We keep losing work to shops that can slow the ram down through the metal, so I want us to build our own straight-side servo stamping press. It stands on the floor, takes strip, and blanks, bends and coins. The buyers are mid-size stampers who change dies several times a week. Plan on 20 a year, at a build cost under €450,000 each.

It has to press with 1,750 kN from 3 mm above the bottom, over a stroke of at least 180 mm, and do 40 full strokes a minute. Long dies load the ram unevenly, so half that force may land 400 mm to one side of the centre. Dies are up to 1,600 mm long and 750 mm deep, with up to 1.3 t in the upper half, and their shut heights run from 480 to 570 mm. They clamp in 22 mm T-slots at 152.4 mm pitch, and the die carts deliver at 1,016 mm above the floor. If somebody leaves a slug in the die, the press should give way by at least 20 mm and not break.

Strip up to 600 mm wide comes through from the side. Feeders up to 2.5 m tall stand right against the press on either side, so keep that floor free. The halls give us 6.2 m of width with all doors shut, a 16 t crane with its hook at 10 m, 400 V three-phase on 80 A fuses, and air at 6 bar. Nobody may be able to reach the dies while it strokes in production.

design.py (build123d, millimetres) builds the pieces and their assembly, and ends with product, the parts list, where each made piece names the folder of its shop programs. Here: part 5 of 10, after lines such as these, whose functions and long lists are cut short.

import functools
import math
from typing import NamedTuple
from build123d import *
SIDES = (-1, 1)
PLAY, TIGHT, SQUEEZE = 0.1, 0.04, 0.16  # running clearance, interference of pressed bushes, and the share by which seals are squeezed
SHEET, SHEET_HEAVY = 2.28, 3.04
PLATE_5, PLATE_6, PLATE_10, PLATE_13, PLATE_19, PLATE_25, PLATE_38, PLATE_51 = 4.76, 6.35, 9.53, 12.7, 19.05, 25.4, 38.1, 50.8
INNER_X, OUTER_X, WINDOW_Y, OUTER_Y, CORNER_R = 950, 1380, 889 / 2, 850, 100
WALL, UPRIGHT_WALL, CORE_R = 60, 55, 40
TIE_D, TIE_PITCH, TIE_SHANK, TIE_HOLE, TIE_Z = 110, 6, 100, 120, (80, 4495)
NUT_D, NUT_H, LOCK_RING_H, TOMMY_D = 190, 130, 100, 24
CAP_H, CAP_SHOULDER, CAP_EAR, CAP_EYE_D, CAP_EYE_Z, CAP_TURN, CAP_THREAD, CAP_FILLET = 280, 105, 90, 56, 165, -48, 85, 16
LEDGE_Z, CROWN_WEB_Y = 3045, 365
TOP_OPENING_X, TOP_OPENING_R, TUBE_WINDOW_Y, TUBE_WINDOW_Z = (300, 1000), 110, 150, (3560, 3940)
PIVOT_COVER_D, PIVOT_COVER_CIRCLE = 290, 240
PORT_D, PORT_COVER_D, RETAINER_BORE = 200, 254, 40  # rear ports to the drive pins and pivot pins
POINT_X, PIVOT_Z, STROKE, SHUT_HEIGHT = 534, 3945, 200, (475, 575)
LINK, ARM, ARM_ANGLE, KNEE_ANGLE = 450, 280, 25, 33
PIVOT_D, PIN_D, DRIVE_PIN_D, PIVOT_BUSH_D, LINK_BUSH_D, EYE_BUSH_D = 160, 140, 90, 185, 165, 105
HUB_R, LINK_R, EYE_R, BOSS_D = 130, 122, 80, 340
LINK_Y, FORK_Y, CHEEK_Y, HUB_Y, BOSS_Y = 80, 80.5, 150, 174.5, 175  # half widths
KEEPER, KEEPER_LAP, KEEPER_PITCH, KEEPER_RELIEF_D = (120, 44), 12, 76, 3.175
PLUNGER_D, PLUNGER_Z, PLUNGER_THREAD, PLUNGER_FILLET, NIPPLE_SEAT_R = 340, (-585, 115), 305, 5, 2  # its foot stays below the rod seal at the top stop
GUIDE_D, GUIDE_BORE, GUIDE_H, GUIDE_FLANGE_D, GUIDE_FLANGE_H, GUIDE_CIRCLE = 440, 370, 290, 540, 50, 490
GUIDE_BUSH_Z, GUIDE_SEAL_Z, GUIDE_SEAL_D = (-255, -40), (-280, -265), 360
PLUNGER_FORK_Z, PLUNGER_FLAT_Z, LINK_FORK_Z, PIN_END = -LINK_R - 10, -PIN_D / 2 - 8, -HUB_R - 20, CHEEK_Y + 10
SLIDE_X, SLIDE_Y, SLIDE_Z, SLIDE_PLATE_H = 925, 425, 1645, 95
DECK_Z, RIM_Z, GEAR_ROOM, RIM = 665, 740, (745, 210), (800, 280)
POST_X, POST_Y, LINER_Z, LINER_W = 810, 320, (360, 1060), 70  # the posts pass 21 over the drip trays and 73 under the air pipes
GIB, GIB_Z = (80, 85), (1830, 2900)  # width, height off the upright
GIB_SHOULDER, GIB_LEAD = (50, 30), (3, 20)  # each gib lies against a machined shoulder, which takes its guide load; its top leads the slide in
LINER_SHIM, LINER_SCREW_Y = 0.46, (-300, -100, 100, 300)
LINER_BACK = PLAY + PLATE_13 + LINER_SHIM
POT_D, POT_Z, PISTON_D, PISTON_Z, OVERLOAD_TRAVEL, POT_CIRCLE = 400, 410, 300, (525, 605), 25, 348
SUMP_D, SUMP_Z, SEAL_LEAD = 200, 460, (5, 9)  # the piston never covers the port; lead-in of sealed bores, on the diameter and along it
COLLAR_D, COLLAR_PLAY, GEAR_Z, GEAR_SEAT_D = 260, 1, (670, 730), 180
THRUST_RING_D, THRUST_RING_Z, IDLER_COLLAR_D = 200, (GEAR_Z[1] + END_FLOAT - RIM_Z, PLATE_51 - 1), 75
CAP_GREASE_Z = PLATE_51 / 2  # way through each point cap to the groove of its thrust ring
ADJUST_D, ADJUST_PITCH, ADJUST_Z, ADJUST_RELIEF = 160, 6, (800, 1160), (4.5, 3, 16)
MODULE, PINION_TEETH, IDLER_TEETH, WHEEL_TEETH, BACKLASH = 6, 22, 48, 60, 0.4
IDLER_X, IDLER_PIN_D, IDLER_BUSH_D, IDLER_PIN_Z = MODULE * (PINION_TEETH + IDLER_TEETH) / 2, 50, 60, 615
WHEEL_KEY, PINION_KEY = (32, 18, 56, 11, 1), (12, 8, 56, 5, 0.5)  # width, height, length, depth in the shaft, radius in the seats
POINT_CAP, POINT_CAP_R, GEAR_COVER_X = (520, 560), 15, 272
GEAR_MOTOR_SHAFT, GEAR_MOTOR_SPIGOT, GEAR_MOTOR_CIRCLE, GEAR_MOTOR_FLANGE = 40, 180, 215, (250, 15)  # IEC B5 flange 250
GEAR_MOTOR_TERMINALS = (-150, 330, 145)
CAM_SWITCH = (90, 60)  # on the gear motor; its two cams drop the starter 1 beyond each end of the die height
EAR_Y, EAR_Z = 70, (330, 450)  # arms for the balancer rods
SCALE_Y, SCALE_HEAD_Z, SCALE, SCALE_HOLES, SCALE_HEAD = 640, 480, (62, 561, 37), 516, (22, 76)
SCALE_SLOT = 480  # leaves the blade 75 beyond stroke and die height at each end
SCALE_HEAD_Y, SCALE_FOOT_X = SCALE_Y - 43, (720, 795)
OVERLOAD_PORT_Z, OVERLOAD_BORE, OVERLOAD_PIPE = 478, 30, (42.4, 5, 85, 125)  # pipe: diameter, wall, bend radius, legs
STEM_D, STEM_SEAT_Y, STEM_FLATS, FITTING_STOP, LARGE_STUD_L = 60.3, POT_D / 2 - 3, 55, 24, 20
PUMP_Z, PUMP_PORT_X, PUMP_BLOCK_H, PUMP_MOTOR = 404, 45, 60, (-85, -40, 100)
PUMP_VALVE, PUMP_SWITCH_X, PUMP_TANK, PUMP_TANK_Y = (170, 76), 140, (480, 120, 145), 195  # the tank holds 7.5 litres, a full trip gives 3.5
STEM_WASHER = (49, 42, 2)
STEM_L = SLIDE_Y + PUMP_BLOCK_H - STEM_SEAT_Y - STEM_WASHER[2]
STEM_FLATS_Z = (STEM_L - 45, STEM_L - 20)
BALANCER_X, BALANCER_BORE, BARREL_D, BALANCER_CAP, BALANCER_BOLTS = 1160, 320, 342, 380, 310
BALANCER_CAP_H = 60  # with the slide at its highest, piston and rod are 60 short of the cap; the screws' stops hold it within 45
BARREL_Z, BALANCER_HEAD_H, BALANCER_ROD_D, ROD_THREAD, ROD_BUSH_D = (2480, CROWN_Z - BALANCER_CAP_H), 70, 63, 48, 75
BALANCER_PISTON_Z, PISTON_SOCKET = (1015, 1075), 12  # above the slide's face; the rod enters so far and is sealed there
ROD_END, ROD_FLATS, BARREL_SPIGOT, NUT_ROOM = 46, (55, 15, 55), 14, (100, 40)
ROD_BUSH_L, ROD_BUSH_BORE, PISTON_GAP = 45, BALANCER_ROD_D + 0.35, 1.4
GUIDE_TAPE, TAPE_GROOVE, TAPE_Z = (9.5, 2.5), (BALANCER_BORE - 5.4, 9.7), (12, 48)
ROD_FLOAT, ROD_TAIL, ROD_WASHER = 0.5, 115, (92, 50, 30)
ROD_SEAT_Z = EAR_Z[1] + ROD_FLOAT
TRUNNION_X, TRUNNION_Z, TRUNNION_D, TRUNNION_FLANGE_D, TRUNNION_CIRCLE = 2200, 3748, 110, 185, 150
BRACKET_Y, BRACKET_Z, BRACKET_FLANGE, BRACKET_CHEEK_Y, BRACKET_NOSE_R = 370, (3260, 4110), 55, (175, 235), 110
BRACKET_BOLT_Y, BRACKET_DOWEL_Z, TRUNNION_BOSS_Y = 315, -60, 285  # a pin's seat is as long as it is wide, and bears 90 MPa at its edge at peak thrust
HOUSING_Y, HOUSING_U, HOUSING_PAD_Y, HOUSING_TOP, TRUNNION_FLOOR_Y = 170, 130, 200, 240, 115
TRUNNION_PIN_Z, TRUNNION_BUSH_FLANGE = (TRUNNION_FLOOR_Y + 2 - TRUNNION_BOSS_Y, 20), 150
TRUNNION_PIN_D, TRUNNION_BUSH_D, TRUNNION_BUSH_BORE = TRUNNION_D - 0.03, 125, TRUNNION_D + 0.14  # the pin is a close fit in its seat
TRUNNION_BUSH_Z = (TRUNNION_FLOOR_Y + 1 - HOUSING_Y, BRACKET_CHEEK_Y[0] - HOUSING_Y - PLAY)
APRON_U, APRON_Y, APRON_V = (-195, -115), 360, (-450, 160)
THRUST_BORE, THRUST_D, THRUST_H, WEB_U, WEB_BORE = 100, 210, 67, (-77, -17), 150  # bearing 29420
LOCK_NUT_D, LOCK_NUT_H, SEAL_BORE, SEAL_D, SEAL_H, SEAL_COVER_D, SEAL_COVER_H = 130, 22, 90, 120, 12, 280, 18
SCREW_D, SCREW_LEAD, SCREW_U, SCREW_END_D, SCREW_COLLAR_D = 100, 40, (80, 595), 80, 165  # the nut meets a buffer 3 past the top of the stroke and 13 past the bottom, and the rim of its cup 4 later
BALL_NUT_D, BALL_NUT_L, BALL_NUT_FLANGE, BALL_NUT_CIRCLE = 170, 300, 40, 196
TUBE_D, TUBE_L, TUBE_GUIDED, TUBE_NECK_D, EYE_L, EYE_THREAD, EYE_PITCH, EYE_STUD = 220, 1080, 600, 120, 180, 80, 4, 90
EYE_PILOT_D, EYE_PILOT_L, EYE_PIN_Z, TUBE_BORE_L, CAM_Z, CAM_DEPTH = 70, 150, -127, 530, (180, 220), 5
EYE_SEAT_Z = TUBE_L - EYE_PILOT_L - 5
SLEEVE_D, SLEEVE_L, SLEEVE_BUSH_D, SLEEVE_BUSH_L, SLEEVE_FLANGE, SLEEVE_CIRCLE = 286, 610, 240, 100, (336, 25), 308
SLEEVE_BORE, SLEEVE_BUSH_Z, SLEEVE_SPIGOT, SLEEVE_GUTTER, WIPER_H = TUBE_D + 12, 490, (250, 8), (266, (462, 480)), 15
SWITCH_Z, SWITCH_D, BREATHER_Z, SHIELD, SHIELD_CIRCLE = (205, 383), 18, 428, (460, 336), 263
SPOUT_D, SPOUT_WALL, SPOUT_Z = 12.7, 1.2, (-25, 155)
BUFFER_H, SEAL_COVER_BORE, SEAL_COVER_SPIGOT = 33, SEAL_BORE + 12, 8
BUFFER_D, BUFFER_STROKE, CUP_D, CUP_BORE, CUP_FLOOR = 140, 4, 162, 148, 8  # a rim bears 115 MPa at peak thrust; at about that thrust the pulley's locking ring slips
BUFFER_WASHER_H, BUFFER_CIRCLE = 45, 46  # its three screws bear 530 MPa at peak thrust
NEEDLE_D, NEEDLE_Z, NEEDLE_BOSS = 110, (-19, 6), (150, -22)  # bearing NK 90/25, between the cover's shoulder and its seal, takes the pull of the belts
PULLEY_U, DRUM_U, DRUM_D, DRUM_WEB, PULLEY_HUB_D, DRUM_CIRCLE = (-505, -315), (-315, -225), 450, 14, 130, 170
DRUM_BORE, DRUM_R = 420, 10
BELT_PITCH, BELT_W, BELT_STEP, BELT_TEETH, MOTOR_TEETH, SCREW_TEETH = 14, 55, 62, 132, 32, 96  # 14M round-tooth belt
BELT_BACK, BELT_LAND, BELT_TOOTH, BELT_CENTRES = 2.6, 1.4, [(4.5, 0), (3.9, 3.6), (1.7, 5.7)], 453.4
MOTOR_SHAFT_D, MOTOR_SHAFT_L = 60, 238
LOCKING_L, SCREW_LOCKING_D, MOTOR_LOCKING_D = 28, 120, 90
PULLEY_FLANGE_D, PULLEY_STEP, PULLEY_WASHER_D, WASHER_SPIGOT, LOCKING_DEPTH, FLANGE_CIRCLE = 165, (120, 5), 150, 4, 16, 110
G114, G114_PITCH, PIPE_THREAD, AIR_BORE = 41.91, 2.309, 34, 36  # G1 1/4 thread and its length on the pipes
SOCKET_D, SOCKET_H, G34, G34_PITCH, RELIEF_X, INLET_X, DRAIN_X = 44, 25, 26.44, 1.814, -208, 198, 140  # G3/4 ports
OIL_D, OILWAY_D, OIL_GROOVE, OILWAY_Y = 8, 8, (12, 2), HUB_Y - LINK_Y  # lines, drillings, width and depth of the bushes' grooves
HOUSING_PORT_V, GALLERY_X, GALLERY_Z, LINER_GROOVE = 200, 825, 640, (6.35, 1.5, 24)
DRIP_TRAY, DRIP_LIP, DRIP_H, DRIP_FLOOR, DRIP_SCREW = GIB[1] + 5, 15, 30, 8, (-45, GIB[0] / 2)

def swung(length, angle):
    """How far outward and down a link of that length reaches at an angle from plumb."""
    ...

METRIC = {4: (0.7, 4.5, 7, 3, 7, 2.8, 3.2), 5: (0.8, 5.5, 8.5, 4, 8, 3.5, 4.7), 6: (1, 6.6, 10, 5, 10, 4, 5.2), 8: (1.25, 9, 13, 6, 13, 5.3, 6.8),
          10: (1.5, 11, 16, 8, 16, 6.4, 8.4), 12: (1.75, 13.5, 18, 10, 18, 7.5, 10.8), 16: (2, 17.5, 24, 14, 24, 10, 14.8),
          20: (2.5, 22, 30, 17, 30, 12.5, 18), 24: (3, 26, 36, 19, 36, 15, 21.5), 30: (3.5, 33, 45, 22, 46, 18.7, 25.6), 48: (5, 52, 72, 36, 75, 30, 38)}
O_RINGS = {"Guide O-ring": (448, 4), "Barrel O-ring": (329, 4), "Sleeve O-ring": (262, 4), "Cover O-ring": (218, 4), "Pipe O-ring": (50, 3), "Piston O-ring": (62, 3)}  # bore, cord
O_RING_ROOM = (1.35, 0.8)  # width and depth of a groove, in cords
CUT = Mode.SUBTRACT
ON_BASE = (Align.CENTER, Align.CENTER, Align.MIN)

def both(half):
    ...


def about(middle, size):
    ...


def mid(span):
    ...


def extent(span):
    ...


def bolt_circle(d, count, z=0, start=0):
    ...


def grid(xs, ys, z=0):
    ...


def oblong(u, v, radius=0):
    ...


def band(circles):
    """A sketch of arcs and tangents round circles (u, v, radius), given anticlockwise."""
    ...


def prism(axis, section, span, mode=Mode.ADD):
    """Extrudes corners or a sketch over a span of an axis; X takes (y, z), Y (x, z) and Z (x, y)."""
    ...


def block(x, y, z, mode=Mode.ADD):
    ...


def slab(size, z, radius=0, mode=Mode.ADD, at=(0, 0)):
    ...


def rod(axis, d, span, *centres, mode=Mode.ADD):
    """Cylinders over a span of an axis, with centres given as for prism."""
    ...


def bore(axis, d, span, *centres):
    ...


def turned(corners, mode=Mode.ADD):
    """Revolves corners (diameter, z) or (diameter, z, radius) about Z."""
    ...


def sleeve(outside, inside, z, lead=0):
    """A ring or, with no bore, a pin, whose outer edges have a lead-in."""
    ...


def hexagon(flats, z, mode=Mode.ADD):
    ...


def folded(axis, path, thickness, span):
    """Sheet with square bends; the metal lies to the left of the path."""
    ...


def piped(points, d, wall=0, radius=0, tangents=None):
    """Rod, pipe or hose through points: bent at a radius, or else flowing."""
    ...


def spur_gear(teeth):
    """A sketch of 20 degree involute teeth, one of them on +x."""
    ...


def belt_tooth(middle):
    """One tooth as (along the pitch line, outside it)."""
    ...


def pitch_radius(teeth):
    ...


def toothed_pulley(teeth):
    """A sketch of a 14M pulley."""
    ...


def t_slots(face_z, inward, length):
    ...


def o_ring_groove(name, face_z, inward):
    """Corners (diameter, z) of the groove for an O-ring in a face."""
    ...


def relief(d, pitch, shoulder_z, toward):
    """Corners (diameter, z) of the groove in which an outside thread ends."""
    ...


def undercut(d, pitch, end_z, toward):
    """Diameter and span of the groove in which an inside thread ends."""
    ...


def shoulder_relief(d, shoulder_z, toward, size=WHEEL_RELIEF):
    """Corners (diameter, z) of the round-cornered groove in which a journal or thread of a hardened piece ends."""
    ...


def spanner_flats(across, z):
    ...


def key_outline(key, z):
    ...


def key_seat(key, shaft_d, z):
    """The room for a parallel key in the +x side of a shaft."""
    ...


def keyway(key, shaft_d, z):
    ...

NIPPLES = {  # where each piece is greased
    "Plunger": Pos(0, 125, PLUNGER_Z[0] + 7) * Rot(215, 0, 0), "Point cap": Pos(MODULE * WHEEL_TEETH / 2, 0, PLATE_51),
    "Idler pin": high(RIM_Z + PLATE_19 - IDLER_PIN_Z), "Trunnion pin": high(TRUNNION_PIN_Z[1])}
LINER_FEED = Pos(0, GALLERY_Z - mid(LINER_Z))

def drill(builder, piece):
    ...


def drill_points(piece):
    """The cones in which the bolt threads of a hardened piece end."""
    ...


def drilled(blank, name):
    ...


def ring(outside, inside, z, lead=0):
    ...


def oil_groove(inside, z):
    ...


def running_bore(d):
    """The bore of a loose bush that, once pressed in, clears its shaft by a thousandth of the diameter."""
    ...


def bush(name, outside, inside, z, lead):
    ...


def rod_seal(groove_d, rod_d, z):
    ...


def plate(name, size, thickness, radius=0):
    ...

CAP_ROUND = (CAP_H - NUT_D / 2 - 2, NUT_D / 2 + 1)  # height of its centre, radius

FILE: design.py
def make_lifting_cap():
    with BuildPart() as cap:
        sleeve(NUT_D, 0, (0, CAP_H), 3)
        prism("Y", band([(0, 0, CAP_ROUND[1]), (0, *CAP_ROUND)]), both(NUT_D), Mode.INTERSECT)
        for side in SIDES:
            cheek = [(CAP_EAR / 2, CAP_H), (CAP_EAR / 2, CAP_SHOULDER, CAP_FILLET), (NUT_D, CAP_SHOULDER), (NUT_D, CAP_H)]
            prism("X", [(side * y, *rest) for y, *rest in cheek], both(NUT_D), CUT)
        bore("Y", CAP_EYE_D, both(CAP_EAR / 2), (0, CAP_EYE_Z))
        bore("Z", TIE_D, (0, CAP_THREAD))
        bore("Z", *undercut(TIE_D, TIE_PITCH, CAP_THREAD, -1))
    return cap.part


GIB_RAMPS = [[(side * GIB[0] / 2, extent(GIB_Z) / 2 - GIB_LEAD[1]), (side * GIB[0] / 2, extent(GIB_Z) / 2), (side * (GIB[0] / 2 - GIB_LEAD[0]), extent(GIB_Z) / 2)] for side in SIDES]


def make_gib():
    with BuildPart() as gib:
        slab((GIB[0], extent(GIB_Z)), (0, GIB[1]))
        for ramp in GIB_RAMPS:
            prism("Z", ramp, (0, GIB[1]), CUT)
        drill(gib, "Gib")
    return gib.part


def make_crown_lid():
    return plate("Crown lid", (extent(TOP_OPENING_X) + 80, 2 * BOSS_Y + 90), PLATE_6, 20)


def both_arms(first, arm, middle):
    """Corners of an outline whose two arms mirror each other about the diagonal."""
    return [first, *arm, middle, *[(v, u, *radius) for u, v, *radius in arm[::-1]]]


DRIP_WALL, DRIP_BOSS_D, DRIP_RELIEF = 3, 22, (3.2, 3.2, 10)  # the relief clears the upright's edge
DRIP_OUTLINE = both_arms((0, 0), [(0, GIB[0]), (-DRIP_TRAY, GIB[0], 4), (-DRIP_TRAY, -DRIP_LIP, 4)], (-DRIP_LIP, -DRIP_LIP, 7))
DRIP_BASIN = both_arms((-5, -5, 7), [(-5, GIB[0] - DRIP_WALL, 7), (DRIP_WALL - DRIP_TRAY, GIB[0] - DRIP_WALL, 7), (DRIP_WALL - DRIP_TRAY, DRIP_WALL - DRIP_LIP, 7)],
                       (DRIP_WALL - DRIP_LIP, DRIP_WALL - DRIP_LIP, 10))


def make_drip_tray():
    with BuildPart() as drip:
        prism("Z", DRIP_OUTLINE, (-DRIP_H, 0))
        bore("Z", DRIP_RELIEF[2], (-DRIP_H, 0), DRIP_RELIEF)
        prism("Z", DRIP_BASIN, (DRIP_FLOOR - DRIP_H, 0), CUT)
        rod("Z", DRIP_BOSS_D, (-DRIP_H, 0), DRIP_SCREW, DRIP_SCREW[::-1])
        drill(drip, "Drip tray")
    return drip.part


def make_load_gauge():
    with BuildPart() as gauge:
        slab((28, 106), (0, 10), 3)
        slab((28, 60), (10, 26), 3)
        rod("Z", 12, (26, 38))  # socket
        drill(gauge, "Load gauge")
    return gauge.part


def make_pivot_cover():
    return drilled(ring(PIVOT_COVER_D, 0, (0, PLATE_25), 2), "Pivot cover")


def make_pivot_retainer():
    return drilled(ring(PIVOT_COVER_D, RETAINER_BORE, (0, PLATE_25), 2), "Pivot retainer")


def make_port_cover():
    with BuildPart() as cover:
        rod("Z", PORT_COVER_D, (0, PLATE_6))
        drill(cover, "Port cover")
    return cover.part


# ---------------------------------------------------------------- knuckles

GUIDE_SPIGOT = [(GUIDE_FLANGE_D, 0), (GUIDE_D - PLAY, 0), (GUIDE_D - PLAY, WALL - 10), (GUIDE_D - 6, WALL - 5), (GUIDE_BORE, WALL - 5)]
GUIDE_BORES = [(GUIDE_BORE, WALL - 5), (GUIDE_BORE, GUIDE_BUSH_Z[0]), (PLUNGER_D + 1, GUIDE_BUSH_Z[0]), (PLUNGER_D + 1, -GUIDE_H)]


def guide_casting():
    with BuildPart() as guide:
        turned([(GUIDE_D, -GUIDE_H, 5), (GUIDE_D, -GUIDE_FLANGE_H, 6), (GUIDE_FLANGE_D, -GUIDE_FLANGE_H), *GUIDE_SPIGOT, *GUIDE_BORES[1:]])
    return guide.part


def make_plunger_guide():
    with BuildPart() as guide:
        add(guide_casting())
        bore("Z", GUIDE_SEAL_D, GUIDE_SEAL_Z)
        turned(o_ring_groove("Guide O-ring", 0, -1), CUT)
        drill(guide, "Plunger guide")
    return guide.part


GUIDE_BUSH_MOUTH = (PLUNGER_D + 2 * OIL_GROOVE[1], 184)  # diameter and floor of the well that gathers the knuckle's oil


def make_guide_bush():
    with BuildPart() as piece:
        add(bush("Guide bush", GUIDE_BORE + 2 * TIGHT, running_bore(PLUNGER_D), (0, extent(GUIDE_BUSH_Z)), 2))
        bore("Z", GUIDE_BUSH_MOUTH[0], (GUIDE_BUSH_MOUTH[1], extent(GUIDE_BUSH_Z)))
    return piece.part


def make_plunger_seal():
    return rod_seal(GUIDE_SEAL_D, PLUNGER_D, (0, extent(GUIDE_SEAL_Z)))


PLUNGER_FORK = oblong(both(FORK_Y), (PLUNGER_FORK_Z, 2 * LINK_R), 10)
PLUNGER_FLATS = [oblong(sorted((side * CHEEK_Y, side * PLUNGER_D)), (PLUNGER_FLAT_Z, 2 * LINK_R), PLUNGER_FILLET) for side in SIDES]  # for the keepers


def plunger_undercut():
    """Corners (diameter, z) of the round-cornered room in which the thread ends."""
    d, (low, top) = undercut(ADJUST_D, ADJUST_PITCH, PLUNGER_Z[0] + PLUNGER_THREAD, 1)
    return [(0, low), (ADJUST_D, low), (d, low + 1, ADJUST_PITCH / 2), (d, top, ADJUST_PITCH / 2), (0, top)]


def make_plunger():
    with BuildPart() as plunger:
        sleeve(PLUNGER_D - PLAY, 0, PLUNGER_Z, 5)
        for room in (PLUNGER_FORK, *PLUNGER_FLATS):
            prism("X", room, both(PLUNGER_D), CUT)
        bore("Y", PIN_D, both(CHEEK_Y))
        bore("Z", ADJUST_D, (PLUNGER_Z[0], PLUNGER_Z[0] + PLUNGER_THREAD))
        turned(plunger_undercut(), CUT)
        drill(plunger, "Plunger")
        drill_points("Plunger")
        seat_floor = plunger.faces().filter_by(GeomType.PLANE).sort_by_distance(NIPPLES["Plunger"].position)[0]
        fillet(seat_floor.outer_wire().edges(), NIPPLE_SEAT_R)
    return plunger.part


ARM_END = (swung(ARM, ARM_ANGLE).X, swung(ARM, ARM_ANGLE).Z)


def link_fork(stock=0):
    return oblong(both(FORK_Y - stock), (-2 * LINK, LINK_FORK_Z - stock), 16)


def triangular_link_casting(stock=0):
    knee = (0, -LINK)
    with BuildPart() as link:
        prism("Y", band([(0, 0, HUB_R), (*ARM_END, EYE_R + 10), (*knee, LINK_R)]), both(CHEEK_Y))
        rod("Y", 2 * HUB_R - 20, both(HUB_Y))
        prism("X", link_fork(stock), both(LINK), CUT)
        bore("Y", PIVOT_BUSH_D, both(HUB_Y))
        bore("Y", PIN_D, both(CHEEK_Y), knee)
        bore("Y", DRIVE_PIN_D, both(CHEEK_Y), ARM_END)
    return link.part


def make_triangular_link():
    return drilled(triangular_link_casting(), "Triangular link")


def lower_link_casting():
    with BuildPart() as link:
        prism("Y", band([(0, 0, LINK_R), (0, LINK, LINK_R)]), both(LINK_Y))
        bore("Y", LINK, both(LINK_Y), *grid(both(LINK / 2 + 80), [LINK / 2]))  # waist
        bore("Y", LINK_BUSH_D, both(LINK_Y), (0, 0), (0, LINK))
    return link.part


def make_lower_link():
    return drilled(lower_link_casting(), "Lower link")


def make_pivot_bush():
    return bush("Pivot bush", PIVOT_BUSH_D + 2 * TIGHT, running_bore(PIVOT_D), both(LINK_Y), 2)


def make_link_bush():
    return bush("Link bush", LINK_BUSH_D + 2 * TIGHT, running_bore(PIN_D), both(LINK_Y), 2)


def make_eye_bush():
    return bush("Eye bush", EYE_BUSH_D + 2 * TIGHT, running_bore(DRIVE_PIN_D), both(LINK_Y), 1.5)


def make_pivot_pin():
    with BuildPart() as pin:
        sleeve(PIVOT_D - PLAY, 0, (1 - CROWN_WEB_Y, CROWN_WEB_Y), 4)
        drill(pin, "Pivot pin")
        drill_points("Pivot pin")
    return pin.part


def kept_pin(name, d):
    """A pin whose stepped ends lie under keepers; a round groove relieves the corner of each step."""
    floor, shoulder = KEEPER_LAP - d / 2 + PLAY, CHEEK_Y - PLAY
    with BuildPart() as pin:
        sleeve(d - PLAY, 0, both(PIN_END), 3)
        for side in SIDES:
            block(both(d), (-d, floor), (side * shoulder, side * PIN_END), CUT)
            bore("X", KEEPER_RELIEF_D, both(d), (floor, side * (shoulder + KEEPER_RELIEF_D / 2)))
        drill(pin, name)
        drill_points(name)
    return pin.part


def make_link_pin():
    return kept_pin("Link pin", PIN_D)


def make_drive_pin():
    return kept_pin("Drive pin", DRIVE_PIN_D)


def make_keeper():
    return plate("Keeper", KEEPER, PLATE_13, 8)


# ---------------------------------------------------------------- slide

def slide_casting():
    room_z = (SLIDE_PLATE_H + WALL, DECK_Z - WALL)
    point, ear_x = (POINT_X, 0), BALANCER_X + EAR_Y
    with BuildPart() as slide:
        # one half: a ribbed box with a column under its pressure point
        block((0, SLIDE_X), both(SLIDE_Y), (SLIDE_PLATE_H, DECK_Z))
        for side in SIDES:
            for bay in ((WALL / 2, POINT_X - 25), (POINT_X + 25, SLIDE_X - UPRIGHT_WALL)):
                prism("Z", oblong(bay, (side * 25, side * (SLIDE_Y - UPRIGHT_WALL)), CORE_R), room_z, CUT)
            bore("Z", 140, (SLIDE_PLATE_H, room_z[0]), (180, side * 220), (760, side * 250))
            block((POST_X, INNER_X - LINER_BACK), (side * POST_Y, side * (WINDOW_Y - LINER_BACK)), LINER_Z)
        rod("Z", POT_D + 20, room_z, point)
        rod("Z", POT_D + 100, (POT_Z - WALL, DECK_Z), point)
        rod("Z", 120, (IDLER_PIN_Z - 30, DECK_Z), (IDLER_X, 0))
        block((0, RIM[0]), both(RIM[1]), (DECK_Z, RIM_Z))
        prism("Z", oblong(both(GEAR_ROOM[0]), both(GEAR_ROOM[1]), 150), (DECK_Z, RIM_Z), CUT)
        bore("Z", POT_D, (POT_Z, DECK_Z), point)
        bore("Z", PISTON_D, (SLIDE_PLATE_H, POT_Z - WALL), point)
        bore("Y", STEM_D + 15, (0, SLIDE_Y), (POINT_X, OVERLOAD_PORT_Z))
        prism("Y", [(SLIDE_X, EAR_Z[0] - 140), (BALANCER_X - EAR_Y, EAR_Z[0], 40), (ear_x, EAR_Z[0], 10), (ear_x, EAR_Z[1], 10), (SLIDE_X, EAR_Z[1])], both(EAR_Y))
        mirror(about=Plane.YZ)
    return slide.part


def make_slide():
    with BuildPart() as slide:
        add(slide_casting())
        bore("Z", IDLER_PIN_D, (IDLER_PIN_Z, DECK_Z), *grid(both(IDLER_X), [0]))
        bore("Z", METRIC[ROD_THREAD][1], (EAR_Z[0] - 1, EAR_Z[1]), *grid(both(BALANCER_X), [0]))
        drill(slide, "Slide")
    return slide.part


def make_slide_plate():
    with BuildPart() as face:
        block(both(SLIDE_X), both(SLIDE_Y), (0, SLIDE_PLATE_H))
        t_slots(0, 1, 2 * SLIDE_Y)
        drill(face, "Slide plate")
    return face.part


LINER_OILWAYS = [[(LINER_GROOVE[2] * (-1) ** k, y) for k, y in enumerate(LINER_SCREW_Y)], [(x, LINER_FEED.position.Y) for x in both(LINER_GROOVE[2])]]


def make_slide_liner():
    width, depth = LINER_GROOVE[:2]
    with BuildPart() as liner:
        slab((LINER_W, extent(LINER_Z)), (0, PLATE_13))
        for way in LINER_OILWAYS:
            for start, end in zip(way, way[1:]):
                prism("Z", band([(*start, width / 2), (*end, width / 2)]), (PLATE_13 - depth, PLATE_13), CUT)
        drill(liner, "Slide liner")
    return liner.part


def make_liner_shim():
    return plate("Liner shim", (LINER_W, extent(LINER_Z)), LINER_SHIM)


def seal_lead(d, mouth_z, inward):
    """Corners (diameter, z) of the cone that leads a piston seal into its bore."""
    return [(0, mouth_z), (d + SEAL_LEAD[0], mouth_z), (d, mouth_z + inward * SEAL_LEAD[1]), (0, mouth_z + inward * SEAL_LEAD[1])]


def make_overload_cylinder():
    """A trip 5 above the bottom at full speed drives out 550 litres a minute, which lose 3 bar on their way to the valve."""
    with BuildPart() as pot:
        sleeve(POT_D - PLAY, 0, (0, PISTON_Z[1] - POT_Z), 3)
        bore("Z", PISTON_D, (PISTON_Z[0] - OVERLOAD_TRAVEL - POT_Z, PISTON_Z[1] - POT_Z))
        bore("Z", SUMP_D, (SUMP_Z - POT_Z, PISTON_Z[1] - POT_Z))
        turned(seal_lead(PISTON_D, PISTON_Z[1] - POT_Z, -1), CUT)
        drill(pot, "Overload cylinder")
    return pot.part


PISTON_SEAL, PISTON_GROOVE = (20, 12), 12.1  # depth on the diameter and width of the piston seals, width of their grooves


def piston(d, height, hole, gap=PLAY):
    with BuildPart() as piece:
        sleeve(d - gap, hole, (0, height), 2)
        turned(oblong((d - PISTON_SEAL[0], d), about(height / 2, PISTON_GROOVE)), CUT)
    return piece.part


def piston_seal(d):
    return ring(d + SQUEEZE * PISTON_SEAL[0], d - PISTON_SEAL[0], both(PISTON_SEAL[1] / 2))


def make_overload_piston():
    return drilled(piston(PISTON_D, extent(PISTON_Z), 0), "Overload piston")


def make_overload_seal():
    return piston_seal(PISTON_D)


def make_stop_ring():
    with BuildPart() as stop:
        sleeve(POT_D - PLAY, COLLAR_D, (0, DECK_Z - PISTON_Z[1]), 2)
        drill(stop, "Stop ring")
    return stop.part


def make_adjusting_screw():
    foot_z = PISTON_Z[1]
    with BuildPart() as screw:
        sleeve(COLLAR_D - COLLAR_PLAY, 0, (0, GEAR_Z[0] - foot_z), 2)
        sleeve(GEAR_SEAT_D - PLAY, 0, (0, ADJUST_Z[0] - foot_z), 3)
        sleeve(ADJUST_D, 0, (0, ADJUST_Z[1] - foot_z), 4)
        turned(shoulder_relief(GEAR_SEAT_D - PLAY, GEAR_Z[0] - foot_z, 1), CUT)
        add(key_seat(WHEEL_KEY, GEAR_SEAT_D, mid(GEAR_Z) - foot_z), mode=CUT)
        turned(shoulder_relief(ADJUST_D, ADJUST_Z[0] - foot_z, 1, ADJUST_RELIEF), CUT)
        drill(screw, "Adjusting screw")
        drill_points("Adjusting screw")
    return screw.part


def make_adjusting_wheel():
    with BuildPart() as wheel:
        prism("Z", spur_gear(WHEEL_TEETH), (0, extent(GEAR_Z)))
        keyway(WHEEL_KEY, GEAR_SEAT_D, (0, extent(GEAR_Z)))
        drill(wheel, "Adjusting wheel")
    return wheel.part


def make_idler():
    with BuildPart() as idler:
        prism("Z", spur_gear(IDLER_TEETH), (0, extent(GEAR_Z)))
        bore("Z", IDLER_BUSH_D, (0, extent(GEAR_Z)))
    return idler.part


def make_adjusting_pinion():
    with BuildPart() as pinion:
        prism("Z", spur_gear(PINION_TEETH), (0, extent(GEAR_Z)))
        keyway(PINION_KEY, GEAR_MOTOR_SHAFT - TIGHT / 2, (0, extent(GEAR_Z)))
    return pinion.part


def parallel_key(key):
    width, height, length, depth, radius = key
    with BuildPart() as piece:
        prism("X", key_outline(key, 0), (0, height))
        chamfer(piece.faces().filter_by(Axis.X).edges(), radius + PLAY)
    return piece.part


def make_wheel_key():
    return parallel_key(WHEEL_KEY)


def make_pinion_key():
    return parallel_key(PINION_KEY)


def make_thrust_ring():
    inside = running_bore(GEAR_SEAT_D)
    with BuildPart() as thrust:
        sleeve(THRUST_RING_D + 2 * TIGHT, inside, (-2, THRUST_RING_Z[1]), 1.5)
        sleeve(COLLAR_D, inside, (THRUST_RING_Z[0], 0))
        oil_groove(inside, CAP_GREASE_Z)
        drill(thrust, "Thrust ring")
    return thrust.part


def make_point_cap():
    with BuildPart() as cap:
        slab(POINT_CAP, (0, PLATE_51), POINT_CAP_R)
        bore("Z", THRUST_RING_D, (0, PLATE_51))
        drill(cap, "Point cap")
    return cap.part


def make_idler_bush():
    return bush("Idler bush", IDLER_BUSH_D + TIGHT, IDLER_PIN_D, (0, RIM_Z - GEAR_Z[0] - 2 * PLAY), 1)


def make_idler_pin():
    deck, collar = DECK_Z - IDLER_PIN_Z, GEAR_Z[0] - IDLER_PIN_Z
    with BuildPart() as pin:
        sleeve(IDLER_PIN_D + TIGHT, 0, (0, deck + 2), 2)
        rod("Z", IDLER_COLLAR_D, (deck, collar))
        sleeve(IDLER_PIN_D - PLAY, 0, (deck, RIM_Z + PLATE_19 - IDLER_PIN_Z), 2)
        turned(shoulder_relief(IDLER_PIN_D + TIGHT, deck, -1), CUT)
        turned(shoulder_relief(IDLER_PIN_D - PLAY, collar, 1), CUT)
        drill(pin, "Idler pin")
    return pin.part


def make_gear_cover():
    with BuildPart() as cover:
        slab((2 * GEAR_COVER_X, 2 * RIM[1]), (0, PLATE_19), 10)
        bore("Z", GEAR_MOTOR_SPIGOT, (0, PLATE_19))
        bore("Z", IDLER_PIN_D, (0, PLATE_19), *grid(both(IDLER_X), [0]))
        drill(cover, "Gear cover")
    return cover.part


def make_adjusting_motor_case():
    (flange, thick), (x, y, z) = GEAR_MOTOR_FLANGE, GEAR_MOTOR_TERMINALS
    with BuildPart() as case:
        turned([(0, -3.5), (GEAR_MOTOR_SPIGOT - PLAY, -3.5), (GEAR_MOTOR_SPIGOT - PLAY, 0), (flange, 0), (flange, thick), (150, thick), (150, 70), (0, 70)])
        prism("Z", [(-105, -110, 90), (105, -110, 90), (105, 200, 10), (-105, 200, 10)], about(z, 160))  # helical-bevel gears
        rod("Y", 180, (200, 450), (0, z))
        rod("Y", 196, (450, 600), (0, z))  # cowl over brake and fan
        block((x, 0), about(y, 130), about(z, 115))  # terminal box
        rod("Z", CAM_SWITCH[0], (z, z + 80 + CAM_SWITCH[1]))
        bore("Z", GEAR_MOTOR_SHAFT + PLAY, (-4, 50))
        drill(case, "Adjusting motor case")
    return case.part


def make_adjusting_motor_shaft():
    flange_z = RIM_Z + PLATE_19
    with BuildPart() as shaft:
        sleeve(GEAR_MOTOR_SHAFT, 0, (GEAR_Z[0] - flange_z, 50 - PLAY), 1)
        add(key_seat(PINION_KEY, GEAR_MOTOR_SHAFT, mid(GEAR_Z) - flange_z), mode=CUT)
    return shaft.part


def make_overload_pump():
    with BuildPart() as pump:
        slab((360, 230), (0, 12), 8)
        slab(PUMP_VALVE, (12, PUMP_BLOCK_H), 4, at=(0, OVERLOAD_PORT_Z - PUMP_Z))  # a dump valve for each point
        rod("Y", 46, (OVERLOAD_PORT_Z - PUMP_Z, PUMP_TANK_Y), *grid(both(PUMP_PORT_X), [36]))
        slab(PUMP_TANK, (5, 5 + PUMP_TANK[2]), 10, at=(0, PUMP_TANK_Y))  # oil tank
        rod("Y", 40, (PUMP_TANK_Y, PUMP_TANK_Y + PUMP_TANK[1] / 2 + 25), (-160, 80))  # filler and breather
        rod("X", 30, (0, PUMP_SWITCH_X), (OVERLOAD_PORT_Z - PUMP_Z, 36))  # pressure switch
        rod("Z", PUMP_MOTOR[2], (12, 150), PUMP_MOTOR)  # air motor
        drill(pump, "Overload pump")
    return pump.part


STUD_L = 14  # of every small fitting's thread


def make_overload_stem():
    d, pitch = G114, G114_PITCH
    with BuildPart() as stem:
        turned([(OVERLOAD_BORE, -LARGE_STUD_L), (d - 3, -LARGE_STUD_L), (d, 1.5 - LARGE_STUD_L), (d, 0), (STEM_D, 0), (STEM_D, STEM_L - 1), (STEM_D - 2, STEM_L), (OVERLOAD_BORE, STEM_L)])
        turned(relief(d, pitch, 0, -1), CUT)
        spanner_flats(STEM_FLATS, STEM_FLATS_Z)
        drill(stem, "Overload stem")
    return stem.part


def make_stem_washer():
    return ring(*STEM_WASHER[:2], (0, STEM_WASHER[2]))


def make_pipe_fitting():
    with BuildPart() as fitting:
        rod("Z", G114, (-LARGE_STUD_L, 0))
        hexagon(55, (0, 14))
        rod("Z", 52, (14, 20))
        hexagon(60, (20, 46))  # nut over the cutting ring
        bore("Z", OVERLOAD_BORE, (-LARGE_STUD_L, FITTING_STOP))
        bore("Z", OVERLOAD_PIPE[0], (FITTING_STOP, 46))
    return fitting.part


OVERLOAD_PIPE_WAY = [(side * (POINT_X - PUMP_PORT_X) / 2, 0, z) for side in SIDES for z in (0, OVERLOAD_PIPE[3])[::-side]]


def make_overload_pipe():
    with BuildPart() as pipe:
        piped(OVERLOAD_PIPE_WAY, *OVERLOAD_PIPE[:3])
    return pipe.part

def make_scale_housing():
    with BuildPart() as housing:
        Box(*SCALE, align=ON_BASE)
        chamfer(housing.edges().filter_by(Axis.Y).group_by(Axis.Z)[-1], 2)
        block((SCALE[0] / 4, SCALE[0]), both(SCALE_SLOT / 2), about(SCALE[2] / 2, 3), CUT)  # slot between the sealing lips
        drill(housing, "Scale housing")
    return housing.part


def make_scale_head():
    with BuildPart() as head:
        slab(SCALE_HEAD, (2, SCALE[2]))
        block((-SCALE_HEAD[0], 0), both(15), about(SCALE[2] / 2, 2.4))  # blade
        drill(head, "Scale head")
    return head.part


SCALE_CRANK = (INNER_X - SCALE[2] - SCALE_FOOT_X[1], WINDOW_Y + GIB[0] + 15 - SLIDE_Y)  # round the gib to the head
SCALE_BRACKET = [(-extent(SCALE_FOOT_X), 0), (0, 0), (0, SCALE_CRANK[1]), SCALE_CRANK, (SCALE_CRANK[0], SCALE_HEAD_Y + SCALE_HEAD[0] / 2 - SLIDE_Y)]


def make_scale_bracket():
    with BuildPart() as bracket:
        folded("Z", SCALE_BRACKET, PLATE_5, both(SCALE_HEAD[1] / 2))
        drill(bracket, "Scale bracket")
    return bracket.part


# ---------------------------------------------------------------- balancers

BALANCER_PLATE = oblong(both(BALANCER_CAP / 2), both(BALANCER_CAP / 2), 25)


def make_balancer_cap():
    with BuildPart() as cap:
        prism("Z", BALANCER_PLATE, (0, BALANCER_CAP_H))
        rod("Z", BALANCER_BORE - PLAY, (-BARREL_SPIGOT, 0))
        bore("Z", NUT_ROOM[0], (-BARREL_SPIGOT, NUT_ROOM[1]))
        turned(o_ring_groove("Barrel O-ring", 0, 1), CUT)
        drill(cap, "Balancer cap")
    return cap.part


def make_balancer_barrel():
    with BuildPart() as barrel:
        sleeve(BARREL_D, BALANCER_BORE, (0, extent(BARREL_Z)), 1)
        turned(seal_lead(BALANCER_BORE, 0, 1), CUT)
    return barrel.part


def make_balancer_silencer():
    with BuildPart() as silencer:
        rod("Z", G114, (-LARGE_STUD_L, 0))
        hexagon(50, (0, 14))
        sleeve(48, 0, (14, 110), 2)
        bore("Z", AIR_BORE - 2, (-LARGE_STUD_L, 104))
        for axis in "XY":
            bore(axis, 18, both(25), *grid([0], (34, 60, 86)))  # windows over the filter sleeve
    return silencer.part


ROD_SEAL_Z = (BALANCER_HEAD_H - 15, BALANCER_HEAD_H - 5)


def make_balancer_head():
    top = BALANCER_HEAD_H + BARREL_SPIGOT
    with BuildPart() as head:
        prism("Z", BALANCER_PLATE, (0, BALANCER_HEAD_H))
        rod("Z", BALANCER_BORE - PLAY, (BALANCER_HEAD_H, top))
        bore("Z", BALANCER_ROD_D + 1, (0, top))
        bore("Z", ROD_BUSH_D, (0, ROD_BUSH_L))
        bore("Z", ROD_BUSH_D, ROD_SEAL_Z)
        turned(o_ring_groove("Barrel O-ring", BALANCER_HEAD_H, -1), CUT)
        drill(head, "Balancer head")
    return head.part


def make_balancer_bush():
    return bush("Balancer bush", ROD_BUSH_D + TIGHT, ROD_BUSH_BORE, (0, ROD_BUSH_L), 1)


def make_balancer_rod_seal():
    return rod_seal(ROD_BUSH_D, BALANCER_ROD_D, (0, 10))


ROD_L, ROD_Z = BALANCER_PISTON_Z[0] + PISTON_SOCKET - ROD_SEAT_Z, (-extent(EAR_Z) - ROD_TAIL, BALANCER_PISTON_Z[1] - ROD_SEAT_Z + ROD_END)


def make_balancer_rod():
    with BuildPart() as piston_rod:
        sleeve(BALANCER_ROD_D - PLAY, 0, (0, ROD_L), 1)
        sleeve(ROD_THREAD, 0, ROD_Z, 3)
        turned(relief(ROD_THREAD, METRIC[ROD_THREAD][0], ROD_L, 1), CUT)
        spanner_flats(ROD_FLATS[0], ROD_FLATS[1:])
    return piston_rod.part


SOCKET_CORD = O_RINGS["Piston O-ring"][1]
SOCKET_GROOVE = (BALANCER_ROD_D - PLAY + 2 * O_RING_ROOM[1] * SOCKET_CORD, about(PISTON_SOCKET / 2, O_RING_ROOM[0] * SOCKET_CORD))


def make_balancer_piston():
    with BuildPart() as piece:
        add(piston(BALANCER_BORE, extent(BALANCER_PISTON_Z), ROD_THREAD, PISTON_GAP))
        for z in TAPE_Z:
            turned(oblong((TAPE_GROOVE[0], BALANCER_BORE), about(z, TAPE_GROOVE[1])), CUT)
        bore("Z", BALANCER_ROD_D, (0, PISTON_SOCKET))
        bore("Z", *SOCKET_GROOVE)
        drill(piece, "Balancer piston")
    return piece.part


def make_balancer_piston_seal():
    return piston_seal(BALANCER_BORE)


def make_guide_tape():
    width, thickness = GUIDE_TAPE
    with BuildPart() as tape:
        sleeve(TAPE_GROOVE[0] + 2 * thickness, TAPE_GROOVE[0], both(width / 2))
        block((0, BALANCER_BORE), both(4), both(width), CUT)  # gap between its ends
    return tape.part


def make_rod_washer():
    outside, inside, height = ROD_WASHER
    with BuildPart() as washer:
        turned([(inside + 6, 0), (outside, 0), (outside, 21), (outside - 10, 21), (outside, 25), (outside, height), (inside, height), (inside, 13), (inside + 6, 13)])
    return washer.part


# ---------------------------------------------------------------- drive units

def bracket_casting():
    face = TRUNNION_X - OUTER_X
    root, low, top = face - BRACKET_FLANGE, BRACKET_Z[0] - TRUNNION_Z, BRACKET_Z[1] - TRUNNION_Z
    with BuildPart() as bracket:
        prism("X", oblong(both(BRACKET_Y), (low, top), 30), (root, face))
        for side in SIDES:
            prism("Y", band([(0, 0, BRACKET_NOSE_R), (root, low + 60, 40), (root, top - 60, 40)]), [side * y for y in BRACKET_CHEEK_Y])
            rod("Y", 2 * BRACKET_NOSE_R - 10, (side * BRACKET_CHEEK_Y[1], side * TRUNNION_BOSS_Y))
        prism("Y", [(480, -310), (root, low + 50), (root, low + 105), (480, -255)], both(BRACKET_CHEEK_Y[0]))  # floor between the cheeks
        prism("X", oblong(both(TUBE_WINDOW_Y), [z - TRUNNION_Z for z in TUBE_WINDOW_Z], 100), (root, face), CUT)
        bore("Y", 220, both(BRACKET_Y), (500, -20))  # sling holes
        bore("Y", TRUNNION_D, both(BRACKET_Y))
    return bracket.part


def make_drive_bracket():
    return drilled(bracket_casting(), "Drive bracket")


def make_trunnion_pin():
    with BuildPart() as pin:
        sleeve(TRUNNION_FLANGE_D, 0, (0, TRUNNION_PIN_Z[1]), 1)
        sleeve(TRUNNION_PIN_D, 0, (TRUNNION_PIN_Z[0], 10), 3)
        turned(shoulder_relief(TRUNNION_PIN_D, 0, -1), CUT)
        drill(pin, "Trunnion pin")
    return pin.part


def make_trunnion_bush():
    with BuildPart() as flanged:
        sleeve(TRUNNION_BUSH_D + 2 * TIGHT, TRUNNION_BUSH_BORE, (TRUNNION_BUSH_Z[0], 2), 1.5)
        sleeve(TRUNNION_BUSH_FLANGE, TRUNNION_BUSH_BORE, (0, TRUNNION_BUSH_Z[1]))
        oil_groove(TRUNNION_BUSH_BORE, TRUNNION_BUSH_Z[0] / 2)
    return flanged.part


def housing_casting():
    half = [(APRON_Y, APRON_V[0], 20), (APRON_Y, APRON_V[1], 10), (HOUSING_PAD_Y, APRON_V[1]), (HOUSING_PAD_Y, HOUSING_TOP)]
    with BuildPart() as housing:
        prism("X", half + [(-y, *rest) for y, *rest in half[::-1]], APRON_U)
        prism("X", oblong(both(HOUSING_Y), (-HOUSING_Y, HOUSING_TOP), 30), (APRON_U[1], HOUSING_U))
        block((APRON_U[1], HOUSING_U), both(HOUSING_PAD_Y), (HOUSING_TOP - 45, HOUSING_TOP))
        prism("Y", [(APRON_U[1], APRON_V[0] + 40), (HOUSING_U - 20, -HOUSING_Y), (APRON_U[1], -HOUSING_Y)], both(25))
        for side in SIDES:
            prism("X", oblong((side * 60, side * 270), (APRON_V[0] + 50, -HOUSING_Y - 30), 30), about(APRON_U[1], 70), CUT)
        bore("X", WEB_BORE, WEB_U)
        bore("X", THRUST_D, (APRON_U[0], WEB_U[0]))
        bore("X", THRUST_D, (WEB_U[1], HOUSING_U))
        bore("X", SLEEVE_BORE, (SCREW_U[0], HOUSING_U))
    return housing.part


def make_bearing_housing():
    with BuildPart() as housing:
        add(housing_casting())
        bore("X", SLEEVE_SPIGOT[0], (HOUSING_U - SLEEVE_SPIGOT[1], HOUSING_U))
        for side in SIDES:
            bore("Y", TRUNNION_BUSH_D, (side * TRUNNION_FLOOR_Y, side * HOUSING_Y))
        drill(housing, "Bearing housing")
    return housing.part


def make_thrust_bearing_housing_ring():
    with BuildPart() as washer:
        turned([(144, 0), (THRUST_D, 0, 3), (THRUST_D, 33), (202, 33), (144, 9)])
    return washer.part


def make_thrust_bearing_shaft_ring():
    with BuildPart() as washer:
        turned([(THRUST_BORE, 24), (144, 9 + PLAY), (202, 33 + PLAY), (176, 58), (176, THRUST_H), (THRUST_BORE, THRUST_H, 3)])
    return washer.part


def make_bearing_lock_nut():
    with BuildPart() as nut:
        sleeve(LOCK_NUT_D, THRUST_BORE, (0, LOCK_NUT_H), 1.5)
        with PolarLocations(LOCK_NUT_D / 2, 4):
            block(both(4), both(5), (0, LOCK_NUT_H), CUT)
    return nut.part


def make_seal_cover():
    with BuildPart() as cover:
        sleeve(SEAL_COVER_D, SEAL_COVER_BORE, (0, SEAL_COVER_H), 1)
        sleeve(THRUST_D - PLAY, SEAL_COVER_BORE, (-SEAL_COVER_SPIGOT, 2), 1)
        sleeve(NEEDLE_BOSS[0], SEAL_COVER_BORE, (NEEDLE_BOSS[1], 0), 1)
        bore("Z", NEEDLE_D, NEEDLE_Z)
        bore("Z", SEAL_D, (SEAL_COVER_H - SEAL_H, SEAL_COVER_H))
        turned(o_ring_groove("Cover O-ring", 0, 1), CUT)
        drill(cover, "Seal cover")
    return cover.part


def make_needle_bearing():
    return ring(NEEDLE_D + TIGHT, SEAL_BORE + TIGHT, NEEDLE_Z, 1)


def make_shaft_seal():
    return ring(SEAL_D, SEAL_BORE, (0, SEAL_H), 1)


HUB_END_U = APRON_U[0] - SEAL_COVER_H - 7
LOCK_THREAD_U = about(WEB_U[0] - THRUST_H - LOCK_NUT_H / 2, LOCK_NUT_H + 8)


def make_ball_screw():
    with BuildPart() as screw:
        sleeve(SCREW_END_D, 0, (PULLEY_U[0] + WASHER_SPIGOT + 1, 0), 2)
        sleeve(SEAL_BORE, 0, (HUB_END_U, 0), 1)
        sleeve(SCREW_D, 0, (LOCK_THREAD_U[0], SCREW_U[1]), 2)
        rod("Z", SCREW_COLLAR_D, (WEB_U[1] + THRUST_H, SCREW_U[0]))
        drill(screw, "Ball screw")
    return screw.part


def make_ball_nut():
    with BuildPart() as nut:
        sleeve(TUBE_D, SCREW_D, (0, BALL_NUT_FLANGE), 1)
        sleeve(BALL_NUT_D - PLAY, SCREW_D, (0, BALL_NUT_L), 2)
        drill(nut, "Ball nut")
    return nut.part


def make_buffer_cup():
    with BuildPart() as cup:
        sleeve(CUP_D, SCREW_D + PLAY, (0, BUFFER_H - BUFFER_STROKE), 0.5)
        bore("Z", CUP_BORE, (CUP_FLOOR, BUFFER_H))
    return cup.part


def make_screw_buffer():
    return ring(BUFFER_D, SCREW_D - 3, (0, BUFFER_H - CUP_FLOOR), 2)


def make_buffer_washer():
    return drilled(ring(CUP_D, 0, (0, BUFFER_WASHER_H), 1), "Buffer washer")


TUBE_OUTLINE = [(TUBE_D - PLAY, 0), (TUBE_D - PLAY, TUBE_GUIDED), (TUBE_NECK_D, TUBE_GUIDED + 100, 40), (TUBE_NECK_D, TUBE_L)]
TUBE_BORES = [(BALL_NUT_D, (0, TUBE_BORE_L)), (EYE_PILOT_D, (EYE_SEAT_Z, TUBE_L))]


def make_push_tube():
    with BuildPart() as tube:
        turned([(0, 0), *TUBE_OUTLINE, (0, TUBE_L)])
        turned(oblong((TUBE_D - 2 * CAM_DEPTH, TUBE_D), CAM_Z), CUT)  # the limit switches sense this groove
        for d, z in TUBE_BORES:
            bore("Z", d, z)
        bore("Z", EYE_THREAD, (TUBE_L - EYE_STUD, TUBE_L))
        bore("Z", *undercut(EYE_THREAD, EYE_PITCH, TUBE_L - EYE_STUD, -1))
        drill(tube, "Push tube")
    return tube.part


def eye_head():
    with BuildPart() as head:
        rod("Z", TUBE_NECK_D, (0, EYE_L))
        rod("Y", 2 * EYE_R, both(LINK_Y), (0, EYE_L))
        bore("Y", EYE_BUSH_D, both(LINK_Y), (0, EYE_L))
    return head.part


def make_rod_eye():
    with BuildPart() as eye:
        add(eye_head())
        sleeve(EYE_THREAD, 0, (-EYE_STUD, 10), 3)
        sleeve(EYE_PILOT_D - PLAY, 0, (-EYE_PILOT_L, 0), 3)
        turned(relief(EYE_THREAD, EYE_PITCH, 0, -1), CUT)
        drill(eye, "Rod eye")
    return eye.part


def make_guide_sleeve():
    with BuildPart() as guide:
        sleeve(SLEEVE_FLANGE[0], SLEEVE_BORE, (0, SLEEVE_FLANGE[1]), 1)
        sleeve(SLEEVE_D, SLEEVE_BORE, (0, SLEEVE_L), 2)
        sleeve(SLEEVE_SPIGOT[0] - PLAY, SLEEVE_BORE, (1 - SLEEVE_SPIGOT[1], 2), 1)
        bore("Z", SLEEVE_BUSH_D, (SLEEVE_BUSH_Z, SLEEVE_L))
        bore("Z", *SLEEVE_GUTTER)  # gathers the oil for the spout
        turned(o_ring_groove("Sleeve O-ring", 0, 1), CUT)
        drill(guide, "Guide sleeve")
    return guide.part


def make_tube_wiper():
    return rod_seal(SLEEVE_BUSH_D, TUBE_D, (0, WIPER_H))


def make_splash_shield():
    with BuildPart() as shield:
        slab(SHIELD, (0, SHEET_HEAVY), 100)
        bore("Z", TUBE_D + 6, (0, SHEET_HEAVY))
        bore("Z", 14, (0, SHEET_HEAVY), (SHIELD_CIRCLE / 2, 0))
        drill(shield, "Splash shield")
    return shield.part


def make_drain_spout():
    return ring(SPOUT_D, SPOUT_D - 2 * SPOUT_WALL, SPOUT_Z)


SWITCH_REACH = (SLEEVE_D - TUBE_D) / 2 - 4


def make_limit_switch():
    with BuildPart() as switch:
        rod("Z", SWITCH_D, (-SWITCH_REACH, 22))
        hexagon(24, (0, 4))  # lock nut
        rod("Z", 12, (22, 34))  # socket
    return switch.part


def make_breather():
    with BuildPart() as breather:
        rod("Z", G34, (-STUD_L, 14))
        hexagon(32, (0, 10))
        sleeve(46, 0, (14, 44), 3)
        bore("Z", 18, (-STUD_L, 30))
        with PolarLocations(0, 3, angular_range=180):
            bore("X", 10, both(23), (0, 24))
    return breather.part


def make_sleeve_bush():
    return bush("Sleeve bush", SLEEVE_BUSH_D + 2 * TIGHT, running_bore(TUBE_D), (0, SLEEVE_BUSH_L), 1.5)


PULLEY_RECESS, PULLEY_WEB, PULLEY_HUB_L, SLING_HOLE_D = (DRUM_CIRCLE + 40, 388), 30, HUB_END_U - PULLEY_U[0], 50
PULLEY_RECESSES = [[(PULLEY_RECESS[0], face), *[(d, web, 12) for d in PULLEY_RECESS], (PULLEY_RECESS[1], face)]
                   for face, web in zip((0, extent(PULLEY_U)), about(extent(PULLEY_U) / 2, PULLEY_WEB))]
SLING_HOLES = bolt_circle(mid(PULLEY_RECESS), 4, start=45)


def make_screw_pulley():
    """Of light alloy, since the motor reverses it twice a stroke."""
    width = extent(PULLEY_U)
    with BuildPart() as pulley:
        prism("Z", toothed_pulley(SCREW_TEETH), (0, width))
        rod("Z", PULLEY_HUB_D - PLAY, (width, PULLEY_HUB_L))
        for recess in PULLEY_RECESSES:
            turned(recess, CUT)
        bore("Z", SLING_HOLE_D, (0, width), *SLING_HOLES)
        bore("Z", SCREW_END_D, (0, 2 * width))
        bore("Z", SCREW_LOCKING_D, (0, LOCKING_L + LOCKING_DEPTH))
        drill(pulley, "Screw pulley")
    return pulley.part


def make_pulley_washer():
    with BuildPart() as washer:
        sleeve(PULLEY_WASHER_D, 0, (0, PLATE_13), 1)
        rod("Z", SCREW_LOCKING_D - PLAY, (-WASHER_SPIGOT, 0))
        drill(washer, "Pulley washer")
    return washer.part


def make_pulley_flange():
    return ring(PULLEY_FLANGE_D, PULLEY_STEP[0], (0, PLATE_5))


def make_outer_flange():
    """Comes off to let the belts slide on."""
    return drilled(ring(PULLEY_FLANGE_D, MOTOR_LOCKING_D, (0, PLATE_5)), "Outer flange")


MOTOR_PULLEY_MOUTH = (MOTOR_SHAFT_D + 4, extent(PULLEY_U) - 12)  # diameter and floor of the lead-in for the shaft


def make_motor_pulley():
    with BuildPart() as pulley:
        prism("Z", toothed_pulley(MOTOR_TEETH), (0, extent(PULLEY_U) - PULLEY_STEP[1]))
        rod("Z", PULLEY_STEP[0] + 2 * TIGHT, (0, extent(PULLEY_U)))
        bore("Z", MOTOR_SHAFT_D, (0, extent(PULLEY_U)))
        bore("Z", MOTOR_LOCKING_D, (0, LOCKING_L + 2))
        bore("Z", MOTOR_PULLEY_MOUTH[0], (MOTOR_PULLEY_MOUTH[1], extent(PULLEY_U)))
        drill(pulley, "Motor pulley")
    return pulley.part


def locking_ring(shaft, hub, screw, count):
    with BuildPart() as rings:
        sleeve(hub + TIGHT, shaft - TIGHT, (0, LOCKING_L))  # as tightened
        rod("Z", METRIC[screw][2], (-screw, 0), *bolt_circle(mid((shaft, hub)), count))
    return rings.part


def make_screw_locking_ring():
    return locking_ring(SCREW_END_D, SCREW_LOCKING_D, 10, 16)


def make_motor_locking_ring():
    return locking_ring(MOTOR_SHAFT_D, MOTOR_LOCKING_D, 8, 14)


def make_timing_belt():
    large, small = pitch_radius(SCREW_TEETH), pitch_radius(MOTOR_TEETH)
    wrap = math.pi / 2 + math.asin((large - small) / BELT_CENTRES)
    run, loop = BELT_CENTRES * math.sin(wrap), BELT_TEETH * BELT_PITCH

    def on_belt(along, out):
        along = (along + loop / 2) % loop - loop / 2
        straight = min(max(abs(along) - large * wrap, 0), run)
        if straight < run:
            angle = min(abs(along) / large, wrap)
            u, v = (large + out) * math.cos(angle) - straight * math.sin(wrap), (large + out) * math.sin(angle) + straight * math.cos(wrap)
        else:
            angle = wrap + (abs(along) - large * wrap - run) / small
            u, v = (small + out) * math.cos(angle) - BELT_CENTRES, (small + out) * math.sin(angle)
        return u, math.copysign(v, along)

    with BuildPart() as belt:
        prism("Z", band([(0, 0, large + BELT_BACK), (-BELT_CENTRES, 0, small + BELT_BACK)]), both(BELT_W / 2))
        prism("Z", [on_belt(*p) for k in range(BELT_TEETH) for p in belt_tooth(k * BELT_PITCH)], both(BELT_W / 2), CUT)
    return belt.part


def drum_body(stock=0):
    width, outside, inside, hub = extent(DRUM_U) + stock, DRUM_D + 2 * stock, DRUM_BORE - 2 * stock, PULLEY_HUB_D - 2 * stock
    with BuildPart() as drum:
        sleeve(outside, hub, (-stock, width), 2)
        turned([(0, DRUM_WEB + stock), (inside, DRUM_WEB + stock, DRUM_R), (inside, width), (0, width)], CUT)
    return drum.part


def make_brake_drum():
    return drilled(drum_body(), "Brake drum")
